**Background**

Switchboard builders meter the main incoming busbars of low-voltage boards, where each phase carries up to 4,000 A. They need a busbar window current transformer: a measuring transformer that goes round the bar pack, holds itself there and feeds a meter. One goes on each phase. The bars are dead and can be unbolted when a unit is fitted or replaced.

**Goals**

- Ratio 4000/5 A, class 0.5 up to 120% current, 40 VA, instrument security factor 5, at 50 and 60 Hz.
- Hold by itself on any centred pack from 10 to 50 mm thick, using hand tools.
- Protect the meter terminals to IP20, wired or not. Their guard goes on and comes off by hand with 10 to 50 N.
- Manufactured cost of 40 euros or less.

**Constraints**

- Volume: 10,000 a year.
- Bars: 125 mm wide, up to 105 °C, in air from -5 to 40 °C, indoors.
- Phases: 185 mm between centres, flat faces toward each other. Each unit, with everything on it, must fit that pitch.
- Length along the bars: 75 mm at most.
- Mass: 2.6 kg at most, since the bars carry it.
- Insulation: 0.72 kV system, 3 kV test for one minute, and at least 12 mm of creepage from the bars to the secondary.
- Short-time current: 60 kA for one second.
- Secondary connection: M4 screws, for insulated ring lugs or wire of 2.5 to 6 mm².
- Plastics near current must be flame-retardant.

The maker is a mid-sized instrument transformer firm. It has coil winding, resin casting, moulding, presswork, CNC machining, annealing and a high-voltage test bay. Its regular suppliers cover castings, extrusions, sheet metal, die-cut goods, plating, fasteners and wire.

## Design

**What 40 VA and a security factor of 5 ask of the iron**

The bar pack is the one-turn primary, so 4000/5 A means 800 secondary turns. At 5 A, 40 VA is 8 V. The winding adds its own drop, which I put at 0.71 ohm at 75 °C, or 3.6 V. With a burden at 0.8 power factor the two sum to about 11 V.

The security factor wants the core to give up before five times rated current, when the circuit asks for 55 V. I choose 12 x 9.2 mm of strip, 106 mm² of iron at 96% stacking. At 2 T and 60 Hz it supports 4.44 x 60 x 800 x 0.000106 x 2 = 45 V. A section 25% larger would support 56 V and let the fault through to the meter. At rated load and 50 Hz the core runs near 0.59 T.

A split core would save unbolting the bars. But two joints of 0.05 mm at 0.59 T take about 33 A of the 4,000, or up to 28 minutes of phase error where class 0.5 allows 30. The bars are dead and unbolted anyway, so the ring stays closed and uncut. Grain-oriented steel needs roughly 10 A/m over a 533 mm path, about 5 A or 0.13%. Class 0.5 allows 0.5% there. The error at 5% current, where permeability is lower, is still to be worked out; if it passes, the cost aim rules out nickel alloys.

The same iron could be 25 mm strip built 4.4 mm thick. That makes the unit 13 mm longer along the bars, 76 mm against the 75 allowed. I keep the 12 mm strip.

**Neighbours at 185 mm**

The next phase pushes its own flux through the long sides of this ring. With one series winding I estimate 2.7 T at 120% current, well past saturation. So each quarter of the ring carries all 800 turns of 0.75 mm wire, and the four sections are joined in parallel. Currents between them drive the foreign flux out, and my estimate falls to 0.9 to 1.2 T, still to be tested. The sections must have equal turns.

Four wires give 1.77 mm², so 2.8 A/mm². Each section is about 60 m long: 60 x 0.021 / 0.442 / 4 = 0.71 ohm, and 25 x 0.71 = 18 W, or 21 W with the coil at 125 °C. The circulating currents bring the 18 W to an estimated 25 W on a middle phase. Seven layers with film between them build 6.1 mm.

Two moulded PBT troughs keep the steel's edges off the wire and leave the core 1 mm of play in its plane, so the winding does not squeeze the annealed steel sideways. Four plies of polyester tape finish the ring at 210.6 x 126.6 x 28.2 mm.

**A case without resin**

Potting is the usual way to hold such a coil. Here about half a litre would stay free round it, and at 1.5 g/cm³ that is 0.8 kg more, or 3.1 kg in all. That breaks the mass limit and adds cost and curing time. Instead I screw two moulded shells together round the coil and hold it between eight foam pads. Each pad is 8 mm thick and sits in a 5.9 mm gap. Six ribs on the front shell's tunnel centre the coil by its eye.

The shells are flame-retardant PA6 with 30% glass, because ABS would soften against bars at 105 °C. Walls are 2.5 mm. At this volume two injection tools pay, and they ask for even walls, draft, and terminal pockets that open toward the seam.

The window is 127 x 60 mm, 1 mm wider a side than the bar. Its seam faces live metal, so the front shell carries a sleeve 12 mm into the rear one. The path is 1.25 mm into the wall, 12 mm along the sleeve and about 1 mm round its end, about 14.3 mm.

Eight 2.9 x 13 mm screws close the case from the rear, deep in insulating wells. Four sit at the outer corners. Four sit between the tunnel and the coil, because the bar clamps try to open the tunnel's seam. Those four set the core's eye at 174 mm wide.

**Holding packs from 10 to 50 mm**

Pressing the pack against one side of the window needs fewer screws, but a 10 mm bar would then lie 25 mm off centre with its hot face on the plastic. Spacer blocks would need a set for every pack. I use opposed M5 x 40 set screws, three pairs on each face. They run outside the case, since inside the window they would have to cross the coil.

Fully open, the caps stand 50.6 mm apart. On a 10 mm bar each screw still ends 6.5 mm outside its seat, where a hex key reaches it. Each screw runs in a thin M5 nut that lies in a cross slot, held by its flats.

A hand's 1 N m gives about 1 / (0.25 x 0.005) = 800 N. That acts 4.5 mm above the face: 3,600 N mm on a root section of about 175 mm³ is 21 MPa at the gussets' toes. Ribs inside carry the force on into the tunnel and the outer wall.

A moulded cap on each screw insulates it from the bar with a 4 mm floor. Its flat end of 41 mm² sees 20 MPa.

**Terminals in a narrow gap**

At the case's ends the coil lies 2.2 mm from the wall, but under the top wall there are 12.7 mm free. So the terminals go on top, inside the phase pitch. Each is a stamped brass bridge, tapped M4 and pressed into the front shell; the rear shell shuts it in. A square plate clamps the wire between two moulded cheeks.

One red polycarbonate cover snaps over both terminals. The unit is then 171.5 mm high, which leaves 13.5 mm to the next one. The cover's arms are 12 mm long, so it just lifts out.

The leads are 1.5 mm². In a 60 kA fault they carry 75 A at most, 50 A/mm², which heats them by about 15 K in a second.

**Order of assembly**

1. Close the troughs round the core, wind the four sections, join the leads and tape.
2. Stick the pads into both shells and lay the coil in the front one.
3. Press the terminals in and solder the leads to them.
4. Close the case and drive the eight screws.
5. Fit the clamp plates, spring washers, M4 x 10 screws and the cover.
6. With one face up at a time, drop in the nuts, run in the clamp screws and stick on the warning label. Then fit the caps with thread lock.

All screws, nuts, spring washers and the tape are bought to standard sizes. The labels are bought printed to order.

**Check against the brief**

- Ratio: met, 800 turns.
- Class 0.5 to 120% current with neighbours: to be tested.
- Security factor 5: to be tested. I estimate up to 4.9 with a cold winding at 60 Hz, so the margin is thin.
- Packs of 10 to 50 mm: reach met at 10 mm, not shown at 50 mm. There 0.3 mm a side must cover the tolerances of bars and mouldings; add them up, and shorten the caps if they exceed it. The hold on hot bars is still to be worked out, as noted below.
- Bars 125 mm wide: met, 127 mm window. Bars at 105 °C: to be tested, and at risk as noted below. Air from -5 to 40 °C: to be tested, with the cover's snap at the cold end.
- Phase pitch: met, 171.5 mm in 185.
- Length along the bars: met, 63.2 mm over the nuts' corners.
- Mass: met, 2.3 kg against 2.6.
- Creepage: met, 14.3 mm at the tunnel's seam against 12.
- 3 kV test and 60 kA for a second: to be tested.
- M4 connection: met. Lugs have 10.8 mm between the cheeks, and a solid 6 mm² wire, 2.8 mm thick, has (10.8 - 4) / 2 = 3.4 mm beside the screw.
- IP20: to be tested. I expect a test finger to stop 2 mm short of metal in an empty exit.
- Cover force: to be tested, estimated near 40 N.
- Flame-retardant plastics: met for the shells, troughs, caps and cover; to be tested for the pads, tape and labels.
- Cost: not costed; parts and labour must be priced against the 40 euros before release. A steel core instead of nickel alloy, no resin, stamped terminals and bought fasteners serve it.

**What stays open, and what I accept**

- Heat is the main risk. On a middle phase with bars at 105 °C, the coil may reach 125 °C, and its tape is rated for only 130 °C. Redo the estimate with hot copper and choose a higher-rated tape, then do a heat run.
- With all twelve clamps at full torque I estimate 55 MPa at the window's corners. Check that against hot creep data, and thicken the corners or limit the torque if it is too much. Hot polyamide will also shed part of the clamps' preload. At a friction of about 0.2, 10 N a screw gives 12 x 10 x 0.2 = 24 N, barely the 23 N weight, so the preload left must be worked out.
- Only 28 mm separates the top wall from the next unit, so the terminals are wired before that unit goes on, or with an offset driver.
- There is no built-in shorting link. A jumper has to bridge S1 and S2, fitted with the bars dead, before a meter is removed. Forgotten on live bars, it leaves an open secondary at kilovolts, which can kill, so a warning label on each face says so and calls for a shorting terminal block beside the meter. That doesn't remove the hazard: I must add a shorting link, or the buyer must agree to fit the block, and hasn't yet. Below the terminals the clamp screws would cross the text, so the labels, 19 x 90 mm, stand upright near the case's ends.

design.py (build123d, millimetres) builds the pieces and their assembly, and ends with product, the parts list, where each made piece names the folder of its shop programs. Its other words: bodies: what moves as one, the first standing still; joins: how the copies of a body hold; joints: a tree, each at 0 in the pose drawn; after: joints that move first; flexible: thin and springy; stops: copies that meet at the end of a range; order: each copy with the way it comes from, and how far; show: about six seconds of the product at work; in_place: wound, tied or threaded where it sits; yearly: how many are made in a year; spec: the ratings, loads, sizes and flows of such a product; tools: tool points with their payload; harnesses: wires and cables with their ends, holds and runs, cut to length.

FILE: design.py
"""Busbar window current transformer: 4000/5 A, 0.72 kV, class 0.5, 40 VA, FS5."""
from math import radians, tan

from build123d import *


# Case: two shells, screwed from the rear. Each has its seam on z = 0, its face toward +z and its top toward +y.
WIDTH, HEIGHT, DEPTH = 220, 157, 45
CORNER_X, CORNER_Y, CORNER_R, EDGE_R = 21, 13.5, 4, 3
FACE, TOP = DEPTH / 2, HEIGHT / 2
WALL = 2.5
DRAFT, RIB_DRAFT = 1, 0.5
PLAY = 0.15
WINDOW_W, WINDOW_H, WINDOW_R = 127, 60, 0.6  # CT window for bars 125 wide
TUNNEL_W, TUNNEL_H = WINDOW_W + WALL, WINDOW_H + WALL  # middle of its wall
CHANNEL_W, CHANNEL_DEPTH = 16, 1.3
GROOVE_W, GROOVE_DEPTH, GROOVE_WRAP = 2.2, 0.5, 7.5
FRAME_W, FRAME_H, FRAME_CUT_X, FRAME_CUT_Y = 167, 102, 22.5, 20  # middle of the groove round the window
LIP_H, SLEEVE_H, LAND_W = 2, 12, 1  # the sleeve gives the tunnel's seam over 14 mm of creepage
RIB_T, RIB_H, COIL_PLAY = 1.5, 24, 0.5
BACKING_T, BACKING_H = 1.8, 4.7
CASE_SCREW, CASE_SCREW_L, PILOT_D, PASS_D = 2.9, 13, 2.5, 3.3  # thread-forming screws for plastics
POST_X, POST_Y, POST_D, POST_H = 85, 68, 7, 12
TUNNEL_POST_X, TUNNEL_POST_Y = 72.5, 16  # these screws hold the tunnel's seam shut against the bar clamps
TUNNEL_TIE_H = 7  # their ribs end short of the sleeve
WELL_D, WELL_BORE, WELL_H = 9.7, 6.7, DEPTH - 2 * WALL - POST_H
LABEL_W, LABEL_H, LABEL_T, LABEL_X = 19, 90, 0.2, 95.6  # between the groove and the case's edge

# Bar clamps; distances along a screw count from the window's middle.
THREAD, PITCH = 5, 0.8  # ISO metric M5
CLAMP_PITCH, CLAMP_STANDOFF, CLAMP_L = 45, 4.5, 40
NUT_AF, NUT_H = 8, 2.5
SLOT_W, SLOT_L, SLOT_TO = 8.3, 3, 39  # for an ISO 4035 M5 nut, 2.7 thick at most
SEAT_W, SEAT_H, SEAT_FROM, SEAT_TO, SEAT_BLEND = 12, 8, 34.8, 42.5, 0.8
SEAT_BORE, SEAT_MOUTH = 5.3, 4.2
GUSSET_T, GUSSET_TO = 2, 49
CAP_D, CAP_L, CAP_AT, CAP_LEAD, CAP_R = 8, 9.5, 21.5, 0.3, 0.4
CAP_FLOOR = 4
TRAVEL_OUT = SEAT_FROM - CAP_AT - CAP_L  # until the cap meets its seat
TRAVEL_IN = CAP_AT + CAP_FLOOR + CLAMP_L - SEAT_TO  # until the screw is flush with the seat; in use the bar stops it
BAR_T = 10  # the thinnest primary, one bar

# Coil: into 40 VA, its 1.06 cm2 of iron saturates below five times rated current, at 50 Hz and at 60 Hz.
# Each quarter of the ring carries a section of all the turns. Joined in parallel, the sections drive out the flux of
# the neighbouring phases: between bars at 185 centres the core stays unsaturated at 120% of rated current.
TURNS, SECTIONS, WIRE_D, AMPS = 800, 4, 0.75, 5
LAYERS, LAYER_T, FILM_T = 7, 0.82, 0.05  # enamelled wire, with polyester film over each layer
CORE_W, CORE_H, CORE_R, CORE_BUILD, CORE_STRIP = 174, 90, 14, 9.2, 12  # eye, build and strip width
CORE_PLAY, TROUGH_T, TAPE_T = 1, 1.5, 0.5
LIMB_Y = (CORE_H + CORE_BUILD) / 2
WOUND = TROUGH_T + LAYERS * (LAYER_T + FILM_T)
TAPED = WOUND + TAPE_T
WINDING_X, WINDING_Y = (eye / 2 + CORE_BUILD + CORE_PLAY + WOUND for eye in (CORE_W, CORE_H))
WINDING_GAP, LEAD_X, LEAD_D, LEAD_L = 3, 58, 2.4, 43
PAD_L, PAD_W, PAD_R, PAD_T = 28, 16, 1, 8

# Secondary terminals and their cover; heights count from the top of the case.
TERMINAL_PITCH = 30
TERMINAL_AHEAD = 2.5  # in front of the seam
TERMINAL_THREAD = 4  # ISO metric M4, for an insulated ring lug or a wire each side, up to 6 mm2
BRASS_T, BEND_R, PUNCH_R, COLLAR_H = 1.5, 1.2, 0.75, 1.5
COLLAR_D = TERMINAL_THREAD + BRASS_T
BRIDGE_L, BRIDGE_W, POCKET_GRIP = 14, 10, 0.08
LEG_DEPTH, TAG_DEPTH, EYE_D, EYE_DEPTH = 5, 10.5, 2, 7
PLATE_W, PLATE_T, PLATE_HOLE = 10.4, 1.5, 4.4
CHEEK_GAP, CHEEK_H = 10.8, 6
SPRING_WASHER_T, TERMINAL_SCREW_L = 0.9, 10
HUMP_L, HUMP_W, HUMP_H, HUMP_TAPER, HUMP_R = 21.5, 20, 14.5, 5, 0.5
VALLEY_W, VALLEY_H = 11, 2.5
COVER_WALL = 1.5
EXIT_W, EXIT_H, HOOD_L = 13.6, 8.2, 2.5
ARM_X, ARM_T, ARM_W, ARM_L, CATCH_DEPTH, BARB, BARB_BACK = 3.2, 1.3, 10, 12, 9.5, 0.6, 55

ON_BASE = (Align.CENTER, Align.CENTER, Align.MIN)
HANGING = (Align.CENTER, Align.CENTER, Align.MAX)
UPWARD, DOWNWARD = (Align.CENTER, Align.MIN), (Align.CENTER, Align.MAX)
FLOOR = Location((0, 0, FACE - WALL), (0, 180, 0))  # inside a shell, looking toward the seam
POSTS = [(i * x, j * y) for x, y in ((POST_X, POST_Y), (TUNNEL_POST_X, TUNNEL_POST_Y))
         for j in (1, -1) for i in (-1, 1)]


def octagon(width, height, cut_x, cut_y, grow=0):
    """A rectangle with four cut corners, grown all round."""
    x, y = width / 2, height / 2
    half = [(x, y - cut_y), (x - cut_x, y), (cut_x - x, y), (-x, y - cut_y)]
    with BuildSketch() as shape:
        Polygon(*half, *[(-u, -v) for u, v in half], align=None)
        if grow:
            offset(amount=grow, kind=Kind.INTERSECTION)
    return shape.sketch


def case_form(inset=0):
    """Half the case as a solid, `inset` under its skin."""
    with BuildPart() as form:
        with BuildSketch() as outline:
            add(octagon(WIDTH, HEIGHT, CORNER_X, CORNER_Y, -inset))
            fillet(outline.vertices(), CORNER_R - inset)
        extrude(amount=FACE - inset, taper=DRAFT)
        fillet(form.edges().group_by(Axis.Z)[-1], max(EDGE_R - inset, 1))
    return form.part


def window_form(grow=0):
    """Half the window as a solid, with a channel in line with each clamp screw."""
    with BuildPart() as form:
        with BuildSketch():
            Rectangle(WINDOW_W + 2 * grow, WINDOW_H + 2 * grow)
            with GridLocations(CLAMP_PITCH, 0, 3, 1):
                Rectangle(CHANNEL_W + 2 * grow, WINDOW_H + 2 * (CHANNEL_DEPTH + grow))
        extrude(amount=FACE)
        draft(form.faces().filter_by(Plane.XY, reverse=True), Plane.XY, -RIB_DRAFT)
    return form.part


def clamp_seat():
    """A gusseted block, blended into a patch of wall under z = 0. Its keyhole keeps the screw, which keeps the nut."""
    with BuildPart() as seat:
        with BuildSketch():
            with Locations((0, SEAT_FROM)):
                Rectangle(SEAT_W, GUSSET_TO, align=UPWARD)
            with Locations((0, SEAT_TO)):
                Rectangle(SEAT_W - 2 * GUSSET_T, GUSSET_TO, align=UPWARD, mode=Mode.SUBTRACT)
        extrude(amount=SEAT_H)
        draft(seat.faces().filter_by(Plane.XY, reverse=True), Plane.XY, RIB_DRAFT)
        split(bisect_by=Plane((0, GUSSET_TO, 0), z_dir=(0, SEAT_H, GUSSET_TO - SEAT_TO)), keep=Keep.BOTTOM)
        with Locations((0, SEAT_TO, 0)):
            Box(1.5 * SEAT_W, 1.5 * SEAT_W, WALL, align=HANGING)
        fillet(seat.faces().filter_by(Plane.XY).sort_by(Axis.Z)[1].inner_wires()[0].edges(), SEAT_BLEND)
        with BuildSketch(Plane.XZ), Locations((0, CLAMP_STANDOFF)):
            Circle(SEAT_BORE / 2)
            Rectangle(SEAT_MOUTH, SEAT_H, align=UPWARD)
        extrude(amount=-GUSSET_TO, mode=Mode.SUBTRACT)
    return seat.part


def shell_outside():
    """The shell before it is hollowed."""
    with BuildPart() as body:
        add(case_form())
        # Six seats, each with a cross slot that holds an M5 nut by its flats
        for side in (0, 180):
            with Locations(Location((0, 0, FACE), side)), GridLocations(CLAMP_PITCH, 0, 3, 1):
                add(clamp_seat())
        with BuildSketch(*[Plane.XZ.offset(s * (SLOT_TO - SLOT_L / 2)) for s in (1, -1)]):
            with Locations((0, FACE + CLAMP_STANDOFF)), GridLocations(CLAMP_PITCH, 0, 3, 1):
                RegularPolygon(SLOT_W / 2, 6, major_radius=False, rotation=30)
                Rectangle(SLOT_W, SEAT_H, align=UPWARD)
        extrude(amount=SLOT_L / 2, both=True, mode=Mode.SUBTRACT)
        # Shallow grooves: a frame round the window, and four branches that run over the edge
        with BuildSketch(Plane.XY.offset(FACE)):
            add(octagon(FRAME_W, FRAME_H, FRAME_CUT_X, FRAME_CUT_Y, GROOVE_W / 2))
            with GridLocations(FRAME_W - 2 * FRAME_CUT_X, 0, 2, 1):
                Rectangle(GROOVE_W, HEIGHT)
            add(octagon(FRAME_W, FRAME_H, FRAME_CUT_X, FRAME_CUT_Y, -GROOVE_W / 2), mode=Mode.SUBTRACT)
        extrude(amount=-GROOVE_WRAP, mode=Mode.SUBTRACT)
        add(case_form(GROOVE_DEPTH))
        # Window
        add(window_form(), mode=Mode.SUBTRACT)
        fillet(body.edges(Select.LAST).filter_by_position(Axis.Z, 1, DEPTH), WINDOW_R)
    return body.part


def coil_room(wall):
    """What a wall of this thickness leaves free inside a shell."""
    return case_form(wall) - window_form(wall)


def seam_opening(wall):
    """That room's outline at the seam."""
    return coil_room(wall).faces().sort_by(Axis.Z)[0]


def inner_ribs():
    """The ribs inside a shell, standing on its floor."""
    with BuildPart() as ribs:
        # One behind each gusset takes the clamp's force to the tunnel and the outer wall
        with BuildSketch():
            with GridLocations(CLAMP_PITCH, 0, 3, 1), GridLocations(SEAT_W - GUSSET_T, 0, 2, 1):
                Rectangle(BACKING_T, HEIGHT - 1.5 * WALL)
            Rectangle(WIDTH, WINDOW_H + 2 * WALL, mode=Mode.SUBTRACT)
        extrude(amount=BACKING_H, taper=RIB_DRAFT)
        # Two at each corner of the window carry the tunnel's walls on to the outer wall
        with BuildSketch():
            with GridLocations(0, TUNNEL_H, 1, 2):
                Rectangle(WIDTH - 1.5 * WALL, BACKING_T)
            Rectangle(TUNNEL_W, HEIGHT, mode=Mode.SUBTRACT)
            with GridLocations(TUNNEL_W, 0, 2, 1):
                Rectangle(BACKING_T, HEIGHT - 1.5 * WALL)
        extrude(amount=BACKING_H, taper=RIB_DRAFT)
        # Two under the top wall catch the cover's barbs
        with BuildSketch(), Locations((0, TOP - WALL / 2)), GridLocations(2 * ARM_X + PLAY + RIB_T, 0, 2, 1):
            Rectangle(RIB_T, CATCH_DEPTH + PLAY - WALL / 2, align=DOWNWARD)
        extrude(amount=FACE - WALL, taper=RIB_DRAFT)
    return ribs.part


def hollow_shell():
    """What both shells share."""
    with BuildPart() as shell:
        add(shell_outside())
        add(coil_room(WALL), mode=Mode.SUBTRACT)
        with Locations(FLOOR):
            add(inner_ribs())
    return shell.part


def top_openings(ahead):
    """Slots from the seam into the top wall, for the cover's arms and the terminals' collars."""
    with BuildPart() as openings:
        with BuildSketch(Plane.XZ.offset(-TOP)):
            Rectangle(2 * (ARM_X + PLAY), ARM_W + 2 * PLAY)
            with Locations((0, ahead - BRIDGE_W / 2)), GridLocations(TERMINAL_PITCH, 0, 2, 1):
                SlotCenterToCenter(BRIDGE_W, COLLAR_D + 2 * PLAY, rotation=90)
        extrude(amount=WALL + 2 * PLAY, both=True)
    return openings.part


def terminal_section(inset=0):
    """The terminal's bent strip, `inset` under both its faces, with two long legs."""
    with BuildSketch() as strip:
        for depth, mode in ((inset, Mode.ADD), (BRASS_T - inset, Mode.SUBTRACT)):
            with Locations((0, BRASS_T - depth)):
                RectangleRounded(BRIDGE_L - 2 * depth, 2 * TAG_DEPTH, BEND_R + BRASS_T - depth,
                                 align=DOWNWARD, mode=mode)
        with Locations((0, -TAG_DEPTH)):
            Rectangle(BRIDGE_L, TAG_DEPTH, align=DOWNWARD, mode=Mode.SUBTRACT)
    return strip.sketch


def terminal_cheeks():
    # A pair holds each terminal down, keeps the wire under the clamp plate and locates the cover
    foot = HUMP_L / 2 - COVER_WALL
    with BuildPart() as cheeks:
        with BuildSketch(), Locations((0, TOP - WALL / 2)), GridLocations(TERMINAL_PITCH, 0, 2, 1):
            Trapezoid(2 * foot - PLAY, CHEEK_H + WALL / 2, 90 - HUMP_TAPER, align=UPWARD)
            Rectangle(CHEEK_GAP, HUMP_H, align=UPWARD, mode=Mode.SUBTRACT)
        extrude(amount=TERMINAL_AHEAD + BRIDGE_W / 2, taper=RIB_DRAFT)
    return cheeks.part


def seam_lips():
    """The inner halves of the tunnel and the outer wall, carried on past the seam."""
    rings = (seam_opening(WALL / 2) - seam_opening(WALL)).faces().sort_by(SortBy.AREA)
    with BuildPart() as lips:
        for ring, height in zip(rings, (SLEEVE_H, LIP_H)):
            with BuildPart() as lip:
                extrude(ring, amount=height, dir=(0, 0, -1))
                draft(lip.faces().filter_by(Plane.XY, reverse=True), Plane.XY, -RIB_DRAFT)
    return lips.part


def screw_posts(diameter, height):
    """Eight posts on the floor, each tied to the outer wall or the tunnel by a rib."""
    with BuildPart() as posts:
        with BuildSketch(), Locations(*POSTS):
            Circle(diameter / 2)
        extrude(amount=height, taper=RIB_DRAFT)
        with BuildSketch(), GridLocations(2 * POST_X, POST_Y + TOP - WALL, 2, 2):
            Rectangle(RIB_T, TOP - WALL - POST_Y)
        extrude(amount=POST_H - WALL, taper=RIB_DRAFT)
        with BuildSketch(), GridLocations(TUNNEL_POST_X + TUNNEL_W / 2, 2 * TUNNEL_POST_Y, 2, 2):
            Rectangle(TUNNEL_POST_X - TUNNEL_W / 2, RIB_T)
        extrude(amount=TUNNEL_TIE_H, taper=RIB_DRAFT)
    return FLOOR * posts.part


def well_bores():
    """The rear shell's stepped holes for the case screws."""
    with BuildPart() as bores:
        with BuildSketch(), Locations(*POSTS):
            Circle(WELL_BORE / 2)
        extrude(amount=WELL_H, taper=RIB_DRAFT)
        with Locations(*POSTS):
            Cylinder(PASS_D / 2, WELL_H + WALL, align=ON_BASE)
    return Pos(Z=WALL) * FLOOR * bores.part


def make_case_shell():
    """The front shell, which carries the coil and the terminals."""
    eye = 2 * (CORE_PLAY + TAPED + COIL_PLAY)
    with BuildPart() as centring:  # six ribs on the tunnel centre the coil by its eye
        with BuildSketch():
            Rectangle(CORE_W - eye, RIB_T)
            with GridLocations(CLAMP_PITCH, 0, 2, 1):
                Rectangle(RIB_T, CORE_H - eye)
            Rectangle(WINDOW_W + 1.5 * WALL, WINDOW_H + 1.5 * WALL, mode=Mode.SUBTRACT)
        extrude(amount=RIB_H, taper=RIB_DRAFT)
    with BuildPart() as shell:
        add(hollow_shell())
        # A lip on the outer wall and a sleeve round the tunnel lap the rear shell
        add([seam_lips(), FLOOR * centring.part])
        # Posts for the case screws, cored to the floor
        add(screw_posts(POST_D, POST_H))
        with BuildSketch(Plane.XY.offset(FACE - WALL - POST_H)), Locations(*POSTS):
            Circle(PILOT_D / 2)
        extrude(amount=POST_H, taper=RIB_DRAFT, mode=Mode.SUBTRACT)
        # Pockets into which the terminals are pressed edgewise from the seam
        add(top_openings(TERMINAL_AHEAD), mode=Mode.SUBTRACT)
        add(terminal_cheeks())
        with BuildSketch(Plane.XY.offset(TERMINAL_AHEAD)), Locations((0, TOP)), GridLocations(TERMINAL_PITCH, 0, 2, 1):
            add(terminal_section(POCKET_GRIP / 2))
        extrude(amount=BRIDGE_W / 2, both=True, mode=Mode.SUBTRACT)
    return shell.part


def make_rear_shell():
    with BuildPart() as rebates:  # for the front shell's lip and sleeve
        Box(WIDTH, HEIGHT, LIP_H + PLAY, align=ON_BASE)
        Box(WINDOW_W + 4 * WALL, WINDOW_H + 4 * WALL, SLEEVE_H + 2 * PLAY, align=ON_BASE)
        add(coil_room(LAND_W), mode=Mode.INTERSECT)
    bend = BRASS_T + BEND_R
    with BuildPart() as shell:
        add(hollow_shell())
        add(rebates.part, mode=Mode.SUBTRACT)
        # Wells for the case screws reach across the seam to the posts
        add(screw_posts(WELL_D, WELL_H))
        add(well_bores(), mode=Mode.SUBTRACT)
        # The ends of four notches bear on the terminals' legs and shut them in
        add(top_openings(-TERMINAL_AHEAD), mode=Mode.SUBTRACT)
        with Locations((0, TOP, -TERMINAL_AHEAD)), GridLocations(TERMINAL_PITCH, 0, 2, 1):
            with GridLocations(BRIDGE_L - bend, 0, 2, 1):
                Box(bend + 4 * PLAY, 2 * LEG_DEPTH, BRIDGE_W, mode=Mode.SUBTRACT)
    return shell.part


def core_band(grow=0):
    """The core's outline, grown inward and outward."""
    with BuildSketch() as band:
        for reach, mode in ((CORE_BUILD + grow, Mode.ADD), (-grow, Mode.SUBTRACT)):
            RectangleRounded(CORE_W + 2 * reach, CORE_H + 2 * reach, CORE_R + reach, mode=mode)
    return band.sketch


def wrapped_core(thickness):
    """The core's room in its troughs, with an even coat all round."""
    with BuildPart() as ring:
        extrude(core_band(CORE_PLAY + thickness), CORE_STRIP / 2 + thickness, both=True)
        fillet(ring.edges().filter_by(Plane.XY), thickness)
    return ring.part


def make_core():
    with BuildPart() as core:
        extrude(core_band(), CORE_STRIP / 2, both=True)
    return core.part


def trough_form(grow, floor):
    """A drafted band from a trough's rim up to this height."""
    rim = Plane.XY.offset(PLAY)
    with BuildPart() as form:
        with BuildSketch(rim):
            add(core_band(grow))
        extrude(amount=floor - PLAY)
        draft(form.faces().filter_by(Plane.XY, reverse=True), rim, RIB_DRAFT)
    return form.part


def make_core_trough():
    """The rims stay just apart, so that the winding draws both floors onto the core."""
    with BuildPart() as trough:
        add(trough_form(CORE_PLAY + TROUGH_T, CORE_STRIP / 2 + TROUGH_T))
        fillet(trough.edges().group_by(Axis.Z)[-1], TROUGH_T)
        add(trough_form(CORE_PLAY, CORE_STRIP / 2), mode=Mode.SUBTRACT)
    return trough.part


def make_winding():
    with BuildPart() as winding:
        add(wrapped_core(WOUND))
        add(wrapped_core(TROUGH_T), mode=Mode.SUBTRACT)
        # The gaps between the four sections are drawn on the outside only
        for reach, turn in ((WINDING_X, 0), (WINDING_Y, 90)):
            with PolarLocations(reach, 2, turn):
                Box(2 * WOUND, WINDING_GAP, CORE_STRIP, mode=Mode.SUBTRACT)
    return winding.part


def make_tape_band():
    # One length of tape, half lapped twice round the whole ring at the bench; it ties down both leads
    with BuildPart() as band:
        add(wrapped_core(TAPED))
        add(wrapped_core(WOUND), mode=Mode.SUBTRACT)
        with BuildSketch(Plane.XZ.offset(-WINDING_Y)), GridLocations(2 * LEAD_X, 0, 2, 1):
            Circle(LEAD_D / 2)
        extrude(amount=-TAPE_T, mode=Mode.SUBTRACT)
    return band.part


def make_coil_pad():
    # Drawn as cut; in the shut case the coil squeezes it by 26%
    with BuildPart() as pad:
        with BuildSketch():
            RectangleRounded(PAD_L, PAD_W, PAD_R)
        extrude(amount=PAD_T)
    return pad.part


def make_terminal():
    """A bridge that lies on the top wall with its legs through it; the longer leg is the solder tag."""
    with BuildPart() as terminal:
        with BuildSketch(Plane.XZ):
            add(terminal_section())
            with Locations((-BRIDGE_L / 2, -LEG_DEPTH)):
                Rectangle(BRIDGE_L, TAG_DEPTH, align=DOWNWARD, mode=Mode.SUBTRACT)
        extrude(amount=BRIDGE_W / 2, both=True)
        fillet(terminal.edges().filter_by(Axis.X).filter_by_position(Axis.Z, -2 * TAG_DEPTH, -WALL), PUNCH_R)
        with BuildSketch(Plane.YZ), Locations((0, -EYE_DEPTH)):
            Circle(EYE_D / 2)
        extrude(amount=BRIDGE_L, mode=Mode.SUBTRACT)
        # Drawn collar, tapped M4
        with Locations((0, 0, BRASS_T)):
            Cylinder(COLLAR_D / 2, BRASS_T + COLLAR_H, align=HANGING)
            Hole(TERMINAL_THREAD / 2)
    return terminal.part


def make_clamp_plate():
    # A square washer that fills the room between the cheeks, so that no strand slips past it
    with BuildPart() as plate:
        with BuildSketch():
            RectangleRounded(PLATE_W, PLATE_W, PUNCH_R)
            Circle(PLATE_HOLE / 2, mode=Mode.SUBTRACT)
        extrude(amount=PLATE_T)
    return plate.part


def cover_outside():
    """Two tapered humps with a valley between, before they are hollowed."""
    with BuildPart() as cover:
        with BuildSketch():
            Rectangle(TERMINAL_PITCH + HUMP_L, HUMP_W)
        extrude(amount=HUMP_H, taper=HUMP_TAPER)
        with BuildSketch(Plane.XZ), Locations((0, VALLEY_H)):
            Trapezoid(VALLEY_W, HUMP_H - VALLEY_H, 90 + HUMP_TAPER, align=UPWARD)
        extrude(amount=HUMP_W, both=True, mode=Mode.SUBTRACT)
        fillet(cover.edges().filter_by_position(Axis.Z, 1, 2 * HUMP_H), HUMP_R)
        # Hoods over the rear exits keep a finger off the terminals, wired or not
        with BuildSketch(), GridLocations(TERMINAL_PITCH, 0, 2, 1):
            RectangleRounded(EXIT_W + 2 * COVER_WALL, HUMP_W / 2 + HOOD_L, HUMP_R, align=UPWARD)
        extrude(amount=EXIT_H + COVER_WALL, taper=HUMP_TAPER)
    return cover.part


def make_terminal_cover():
    with BuildPart() as arm:  # its barb slopes behind, so that a hand pulls it off
        crest = (ARM_X + PLAY + BARB, -CATCH_DEPTH - (PLAY + BARB) / tan(radians(BARB_BACK)))
        with BuildSketch(Plane.XZ):
            Polygon((ARM_X, 0), (ARM_X - ARM_T, 0), (ARM_X - ARM_T + PLAY, -ARM_L), (ARM_X - PLAY, -ARM_L),
                    crest, (ARM_X, -CATCH_DEPTH), align=None)
        extrude(amount=ARM_W / 2, both=True)
        draft(arm.faces().filter_by(Axis.Y), Plane.XY, -RIB_DRAFT)
    with BuildPart() as cover:
        add(cover_outside())
        with BuildSketch(), GridLocations(TERMINAL_PITCH, 0, 2, 1):
            RectangleRounded(HUMP_L - 2 * COVER_WALL, HUMP_W - 2 * COVER_WALL, HUMP_R)
        extrude(amount=HUMP_H - COVER_WALL, taper=HUMP_TAPER, mode=Mode.SUBTRACT)
        # Exits for the meter's wires in the rear wall
        with BuildSketch(Plane.XZ), GridLocations(TERMINAL_PITCH, 0, 2, 1):
            Trapezoid(EXIT_W, EXIT_H, 90 - HUMP_TAPER, align=UPWARD)
        extrude(amount=-HUMP_W, mode=Mode.SUBTRACT)
        with PolarLocations(0, 2):
            add(arm.part)
    return cover.part


def make_tip_cap():
    """Its end lies on z = 0. The moulded M5 thread and the floor share the screw's thrust."""
    with BuildPart() as cap:
        Cylinder(CAP_D / 2, CAP_L, align=ON_BASE)
        draft(cap.faces().filter_by(GeomType.CYLINDER), Plane.XY.offset(CAP_R), RIB_DRAFT)
        fillet(cap.edges().sort_by(Axis.Z)[0], CAP_R)
        with Locations((0, 0, CAP_L)):
            CounterSinkHole(THREAD / 2, THREAD / 2 + CAP_LEAD, CAP_L - CAP_FLOOR, 90)
    return cap.part


def make_clamp_screw():
    """ISO 4026 M5 x 40."""
    with BuildPart() as screw:
        Cylinder(THREAD / 2, CLAMP_L, align=HANGING)
        chamfer(screw.edges().filter_by(GeomType.CIRCLE), 0.5)
        with BuildSketch():
            RegularPolygon(2.5 / 2, 6, major_radius=False)
        extrude(amount=-3, mode=Mode.SUBTRACT)
    return screw.part


def make_clamp_nut():
    with BuildPart() as nut:
        with BuildSketch():
            RegularPolygon(NUT_AF / 2, 6, major_radius=False)
            Circle(THREAD / 2, mode=Mode.SUBTRACT)
        extrude(amount=NUT_H)
    return nut.part


def pan_screw(thread, length, head_d, head_h):
    with BuildPart() as screw:
        Cylinder(head_d / 2, head_h, align=ON_BASE)
        fillet(screw.edges().sort_by(Axis.Z)[-1], head_h / 2)
        with BuildSketch(screw.faces().sort_by(Axis.Z)[-1]), PolarLocations(0, 2, angular_range=180):
            Rectangle(1.1 * thread, thread / 4)
        extrude(amount=-0.7 * head_h, mode=Mode.SUBTRACT)
        Cylinder(thread / 2, length, align=HANGING)
    return screw.part


def make_terminal_screw():
    """ISO 7045 M4 x 10."""
    return pan_screw(TERMINAL_THREAD, TERMINAL_SCREW_L, 8, 3.1)


def make_case_screw():
    """Pan-head screw for plastics, 2.9 x 13."""
    return pan_screw(CASE_SCREW, CASE_SCREW_L, 5.5, 2.4)


def make_spring_washer():
    """DIN 127 B M4, pressed flat from a free height of 1.8."""
    with BuildPart() as washer:
        Cylinder(7.6 / 2, SPRING_WASHER_T, align=ON_BASE)
        Hole(4.6 / 2)
        with Locations(Location((TERMINAL_THREAD, 0, SPRING_WASHER_T / 2), (30, 0, 0))):
            Box(TERMINAL_THREAD, 0.3, TERMINAL_THREAD, mode=Mode.SUBTRACT)
    return washer.part


def make_warning_label():
    # Its print is not drawn
    with BuildPart() as label:
        with BuildSketch():
            RectangleRounded(LABEL_W, LABEL_H, PAD_R)
        extrude(amount=LABEL_T)
    return label.part


SHELLS = [Pos(0, 0, TOP) * Rot(Z=turn) * Rot(X=90) for turn in (0, 180)]  # front, rear
WELLS = [SHELLS[1] * Pos(x, y, FACE - WELL_H) for x, y in POSTS]
PADS = [place * Pos(x * CLAMP_PITCH / 2, y * LIMB_Y, FACE - WALL - PAD_T)
        for place in SHELLS for y in (1, -1) for x in (-1, 1)]
TERMINALS = [Pos(0, -TERMINAL_AHEAD, HEIGHT) * Rot(Z=turn) * Pos(X=TERMINAL_PITCH / 2) for turn in (180, 0)]  # S1, S2
# A clamp's frame lies at the window's mid-height, with z outward along the screw.
CLAMPS = [Pos(x, side * (FACE + CLAMP_STANDOFF), TOP) * Rot(X=flip)
          for side in (-1, 1) for flip in (0, 180) for x in (-CLAMP_PITCH, 0, CLAMP_PITCH)]

if __name__ == "__main__":
    trough, pad, terminal, plate = make_core_trough(), make_coil_pad(), make_terminal(), make_clamp_plate()
    spring_washer, terminal_screw, case_screw = make_spring_washer(), make_terminal_screw(), make_case_screw()
    nut, screw, cap = make_clamp_nut(), make_clamp_screw(), make_tip_cap()
    label = make_warning_label()
    assembly = Compound(children=[
        SHELLS[0] * make_case_shell(),  # Case shell-1
        SHELLS[1] * make_rear_shell(),  # Rear shell-1
        *[place * case_screw for place in WELLS],  # Case screw
        SHELLS[0] * make_core(),  # Core-1
        *[place * trough for place in SHELLS],  # Core trough
        SHELLS[0] * make_winding(),  # Winding-1
        SHELLS[0] * make_tape_band(),  # Tape band-1
        *[place * pad for place in PADS],  # Coil pad
        *[place * terminal for place in TERMINALS],  # Terminal
        *[place * Pos(Z=BRASS_T) * plate for place in TERMINALS],  # Clamp plate
        *[place * Pos(Z=BRASS_T + PLATE_T) * spring_washer for place in TERMINALS],  # Spring washer
        *[place * Pos(Z=BRASS_T + PLATE_T + SPRING_WASHER_T) * terminal_screw for place in TERMINALS],  # Terminal screw
        Location((0, 0, HEIGHT)) * make_terminal_cover(),  # Terminal cover-1
        *[place * Location((0, 0, SLOT_TO - NUT_H), 90) * nut for place in CLAMPS],  # Clamp nut
        *[place * Pos(Z=CAP_AT + CAP_FLOOR + CLAMP_L) * screw for place in CLAMPS],  # Clamp screw
        *[place * Pos(Z=CAP_AT) * cap for place in CLAMPS],  # Tip cap
        *[place * Pos(LABEL_X, 0, FACE) * label for place in SHELLS],  # Warning label
    ])


def copies(name, *numbers):
    return [f"{name}-{n}" for n in numbers]


def put(names, way, travel):
    return {"put": names, "from": way, "travel": travel}


def run_in(mm):
    """Degrees that advance a clamp screw so far."""
    return round(360 * mm / PITCH)


def fit_clamps(face, upper, lower):
    """With one face upward, its nuts are dropped in and their screws run through them."""
    return [put(copies("Clamp nut", *upper, *lower), face, 20),
            put(copies("Clamp screw", *upper), UP, 60), put(copies("Clamp screw", *lower), DOWN, 60)]


FRONT, REAR, UP, DOWN = [0, -1, 0], [0, 1, 0], [0, 0, 1], [0, 0, -1]
UPPER, LOWER = (1, 2, 3, 7, 8, 9), (4, 5, 6, 10, 11, 12)
ALL = sorted(UPPER + LOWER)
CASE = ["Case shell-1", "Rear shell-1"]
LEAD_Z = TOP + WINDING_Y
EYE_X, EYE_Y, EYE_Z = (TERMINAL_PITCH + BRIDGE_L) / 2, -TERMINAL_AHEAD, HEIGHT - EYE_DEPTH
CAP_THREAD = {"male": False, "d": THREAD, "pitch": PITCH, "from": [0, 0, CAP_L], "to": [0, 0, CAP_FLOOR]}
GREY = "#a6a9ad plastic"

product = {
    "name": "Busbar window current transformer 4000/5 A",
    "yearly": 10000,
    "pieces": {
        "Case shell": {"folder": "case_shell", "material": "PA6-GF30 V0", "finish": GREY},
        "Rear shell": {"folder": "rear_shell", "material": "PA6-GF30 V0", "finish": GREY},
        "Core": {"folder": "core", "material": "grain-oriented electrical steel", "finish": "steel"},
        "Core trough": {"folder": "core_trough", "material": "PBT-GF30 V0", "finish": "#e6e0cc plastic"},
        "Winding": {"folder": "winding", "material": "copper winding", "finish": "copper"},
        "Coil pad": {"folder": "coil_pad", "material": "foam", "finish": "black rubber"},  # silicone foam
        "Terminal": {"folder": "terminal", "material": "brass C260", "finish": "tin"},
        "Clamp plate": {"folder": "clamp_plate", "material": "steel DC01", "finish": "zinc steel"},
        "Terminal cover": {"folder": "terminal_cover", "material": "PC V0", "finish": "#f7655f plastic"},
        "Tip cap": {"folder": "tip_cap", "material": "PA6-GF30 V0", "finish": GREY, "threads": [CAP_THREAD]},
        "Clamp screw": {"bought": f"ISO4026 M{THREAD}x{CLAMP_L}", "finish": "zinc steel"},
        "Clamp nut": {"bought": f"ISO4035 M{THREAD}", "finish": "zinc steel"},
        "Terminal screw": {"bought": f"ISO7045 M{TERMINAL_THREAD}x{TERMINAL_SCREW_L}", "finish": "zinc steel"},
        "Case screw": {"bought": f"TAPPING {CASE_SCREW}x{CASE_SCREW_L}", "finish": "zinc steel"},
        "Tape band": {"bought": "self-adhesive polyester film tape 19 x 0.12, IEC 60454-3-2, 130 C, 13 m off the roll",
                      "material": "polyester film", "finish": "#e3c23c plastic", "grams": 35, "flexible": True},
        "Spring washer": {"bought": "spring lock washer M4, DIN 127 B, 4.1 x 7.6 x 0.9",
                          "material": "zinc steel", "finish": "zinc steel", "grams": 0.2},
        "Warning label": {"bought": f"self-adhesive polyester label {LABEL_W} x {LABEL_H} x {LABEL_T}, printed: "
                                    "DANGER: open secondary can kill. With the bars dead, join S1 to S2 before you "
                                    "remove the meter. Fit a shorting terminal block beside the meter.",
                          "material": "polyester film", "finish": "#ffd400 plastic", "grams": 0.5, "flexible": True},
    },
    "bodies": {"case": ["Case shell-1"], **{f"screw {n}": [f"Clamp screw-{n}", f"Tip cap-{n}"] for n in ALL}},
    "joins": [
        *[[name, "Case shell-1", "press"] for name in copies("Terminal", 1, 2)],
        *[["Core-1", name, "glue"] for name in copies("Core trough", 1, 2)],  # dabs of silicone keep it centred
        ["Tape band-1", "Winding-1", "glue"],  # self-adhesive
        *[[f"Coil pad-{n + 1}", CASE[n // 4], "glue"] for n in range(len(PADS))],  # self-adhesive
        *[[f"Tip cap-{n}", f"Clamp screw-{n}", "glue"] for n in ALL],  # thread lock, or the bar would unscrew the cap
        *[[f"Warning label-{n + 1}", name, "glue"] for n, name in enumerate(CASE)],  # self-adhesive
        *[["Terminal cover-1", name, "snap"] for name in CASE],  # pulls off at about 38 N, or 19 N at one end
    ],
    "joints": [{"name": f"clamp {n}", "type": "screw", "on": "case", "moves": f"screw {n}", "pitch": PITCH,
                "at": place.position, "axis": DOWN if n in UPPER else UP,
                "range": [run_in(-TRAVEL_OUT), run_in(TRAVEL_IN)]} for n, place in zip(ALL, CLAMPS)],
    "stops": [{"joint": f"clamp {n}", "at": run_in(-TRAVEL_OUT),
               "between": [f"Tip cap-{n}", CASE[(n - 1) // 6]]} for n in ALL],
    "harnesses": [{  # stranded leads with slack, soldered under the tape to the sections' four starts and finishes
        "name": "Secondary leads", "after": "Terminal-2",
        "ends": {"start": {"on": "Winding-1", "by": "lead", "at": [-LEAD_X, 0, LEAD_Z], "out": UP},
                 "finish": {"on": "Winding-1", "by": "lead", "at": [LEAD_X, 0, LEAD_Z], "out": UP},
                 "s1": {"on": "Terminal-1", "by": "solder", "at": [-EYE_X, EYE_Y, EYE_Z], "out": [-1, 0, 0]},
                 "s2": {"on": "Terminal-2", "by": "solder", "at": [EYE_X, EYE_Y, EYE_Z], "out": [1, 0, 0]}},
        "runs": [["start", LEAD_L, "s1"], ["finish", LEAD_L, "s2"]],
        "wires": [["S1", "start.1", "s1.1", "1.5 mm2 PTFE red", AMPS],
                  ["S2", "finish.1", "s2.1", "1.5 mm2 PTFE black", AMPS]],
    }],
    "order": [
        {"group": "coil", "steps": [
            {"put": ["Core trough-2"]},
            put(["Core-1"], FRONT, 30),
            put(["Core trough-1"], FRONT, 30),
            {"put": ["Winding-1"], "in_place": "wound"},
            {"put": ["Tape band-1"], "in_place": "wound"}]},
        {"group": "front", "steps": [
            {"put": ["Case shell-1"]},
            put(copies("Coil pad", 1, 2, 3, 4), REAR, 40),
            put(["@coil"], REAR, 60),
            put(copies("Terminal", 1, 2), REAR, 40)]},
        {"put": ["Rear shell-1"]},
        put(copies("Coil pad", 5, 6, 7, 8), FRONT, 40),
        put(["@front"], FRONT, 60),
        put(copies("Case screw", 1, 2, 3, 4, 5, 6, 7, 8), REAR, 60),
        put(copies("Clamp plate", 1, 2), UP, 20),
        put(copies("Spring washer", 1, 2), UP, 20),
        put(copies("Terminal screw", 1, 2), UP, 20),
        put(["Terminal cover-1"], UP, 35),
        *fit_clamps(REAR, UPPER[3:], LOWER[3:]),
        put(["Warning label-2"], REAR, 20),
        *fit_clamps(FRONT, UPPER[:3], LOWER[:3]),
        put(["Warning label-1"], FRONT, 20),
        put(copies("Tip cap", *UPPER), DOWN, 15),
        put(copies("Tip cap", *LOWER), UP, 15),
    ],
    "show": [{"move": {f"clamp {n}": run_in(mm) for n in ALL}, "seconds": seconds}
             for mm, seconds in ((-TRAVEL_OUT, 1), (CAP_AT - BAR_T / 2, 3), (0, 2))],
    "spec": {
        # At 75 C the winding's 0.71 ohm loses 18 W on a lone bar, and 25 W between two other phases.
        "volts": 720, "amps": TURNS * AMPS, "hz": 50, "ka": 60, "watts_lost": 25, "cooling": "AN", "ip": 20,
        "grams": 2300, "size": [WIDTH, None, HEIGHT + HUMP_H],
        "mates": [["Case shell-1", "CT window 125"], ["Terminal-1", "M4"], ["Terminal-2", "M4"]],
        # A hand's 1 N m on a clamp screw gives 800 N against the opposite screw; a screwdriver leans on a terminal.
        "loads": [*[{"on": f"Clamp nut-{n}", "newtons": 800, "way": UP if n in UPPER else DOWN} for n in ALL],
                  {"on": "Terminal screw-1", "newtons": 150, "way": DOWN}],
        "swap": {"pull": FRONT, "grip": "Case shell-1", "release": "clamp screws", "live": False, "tools": True},
    },
}
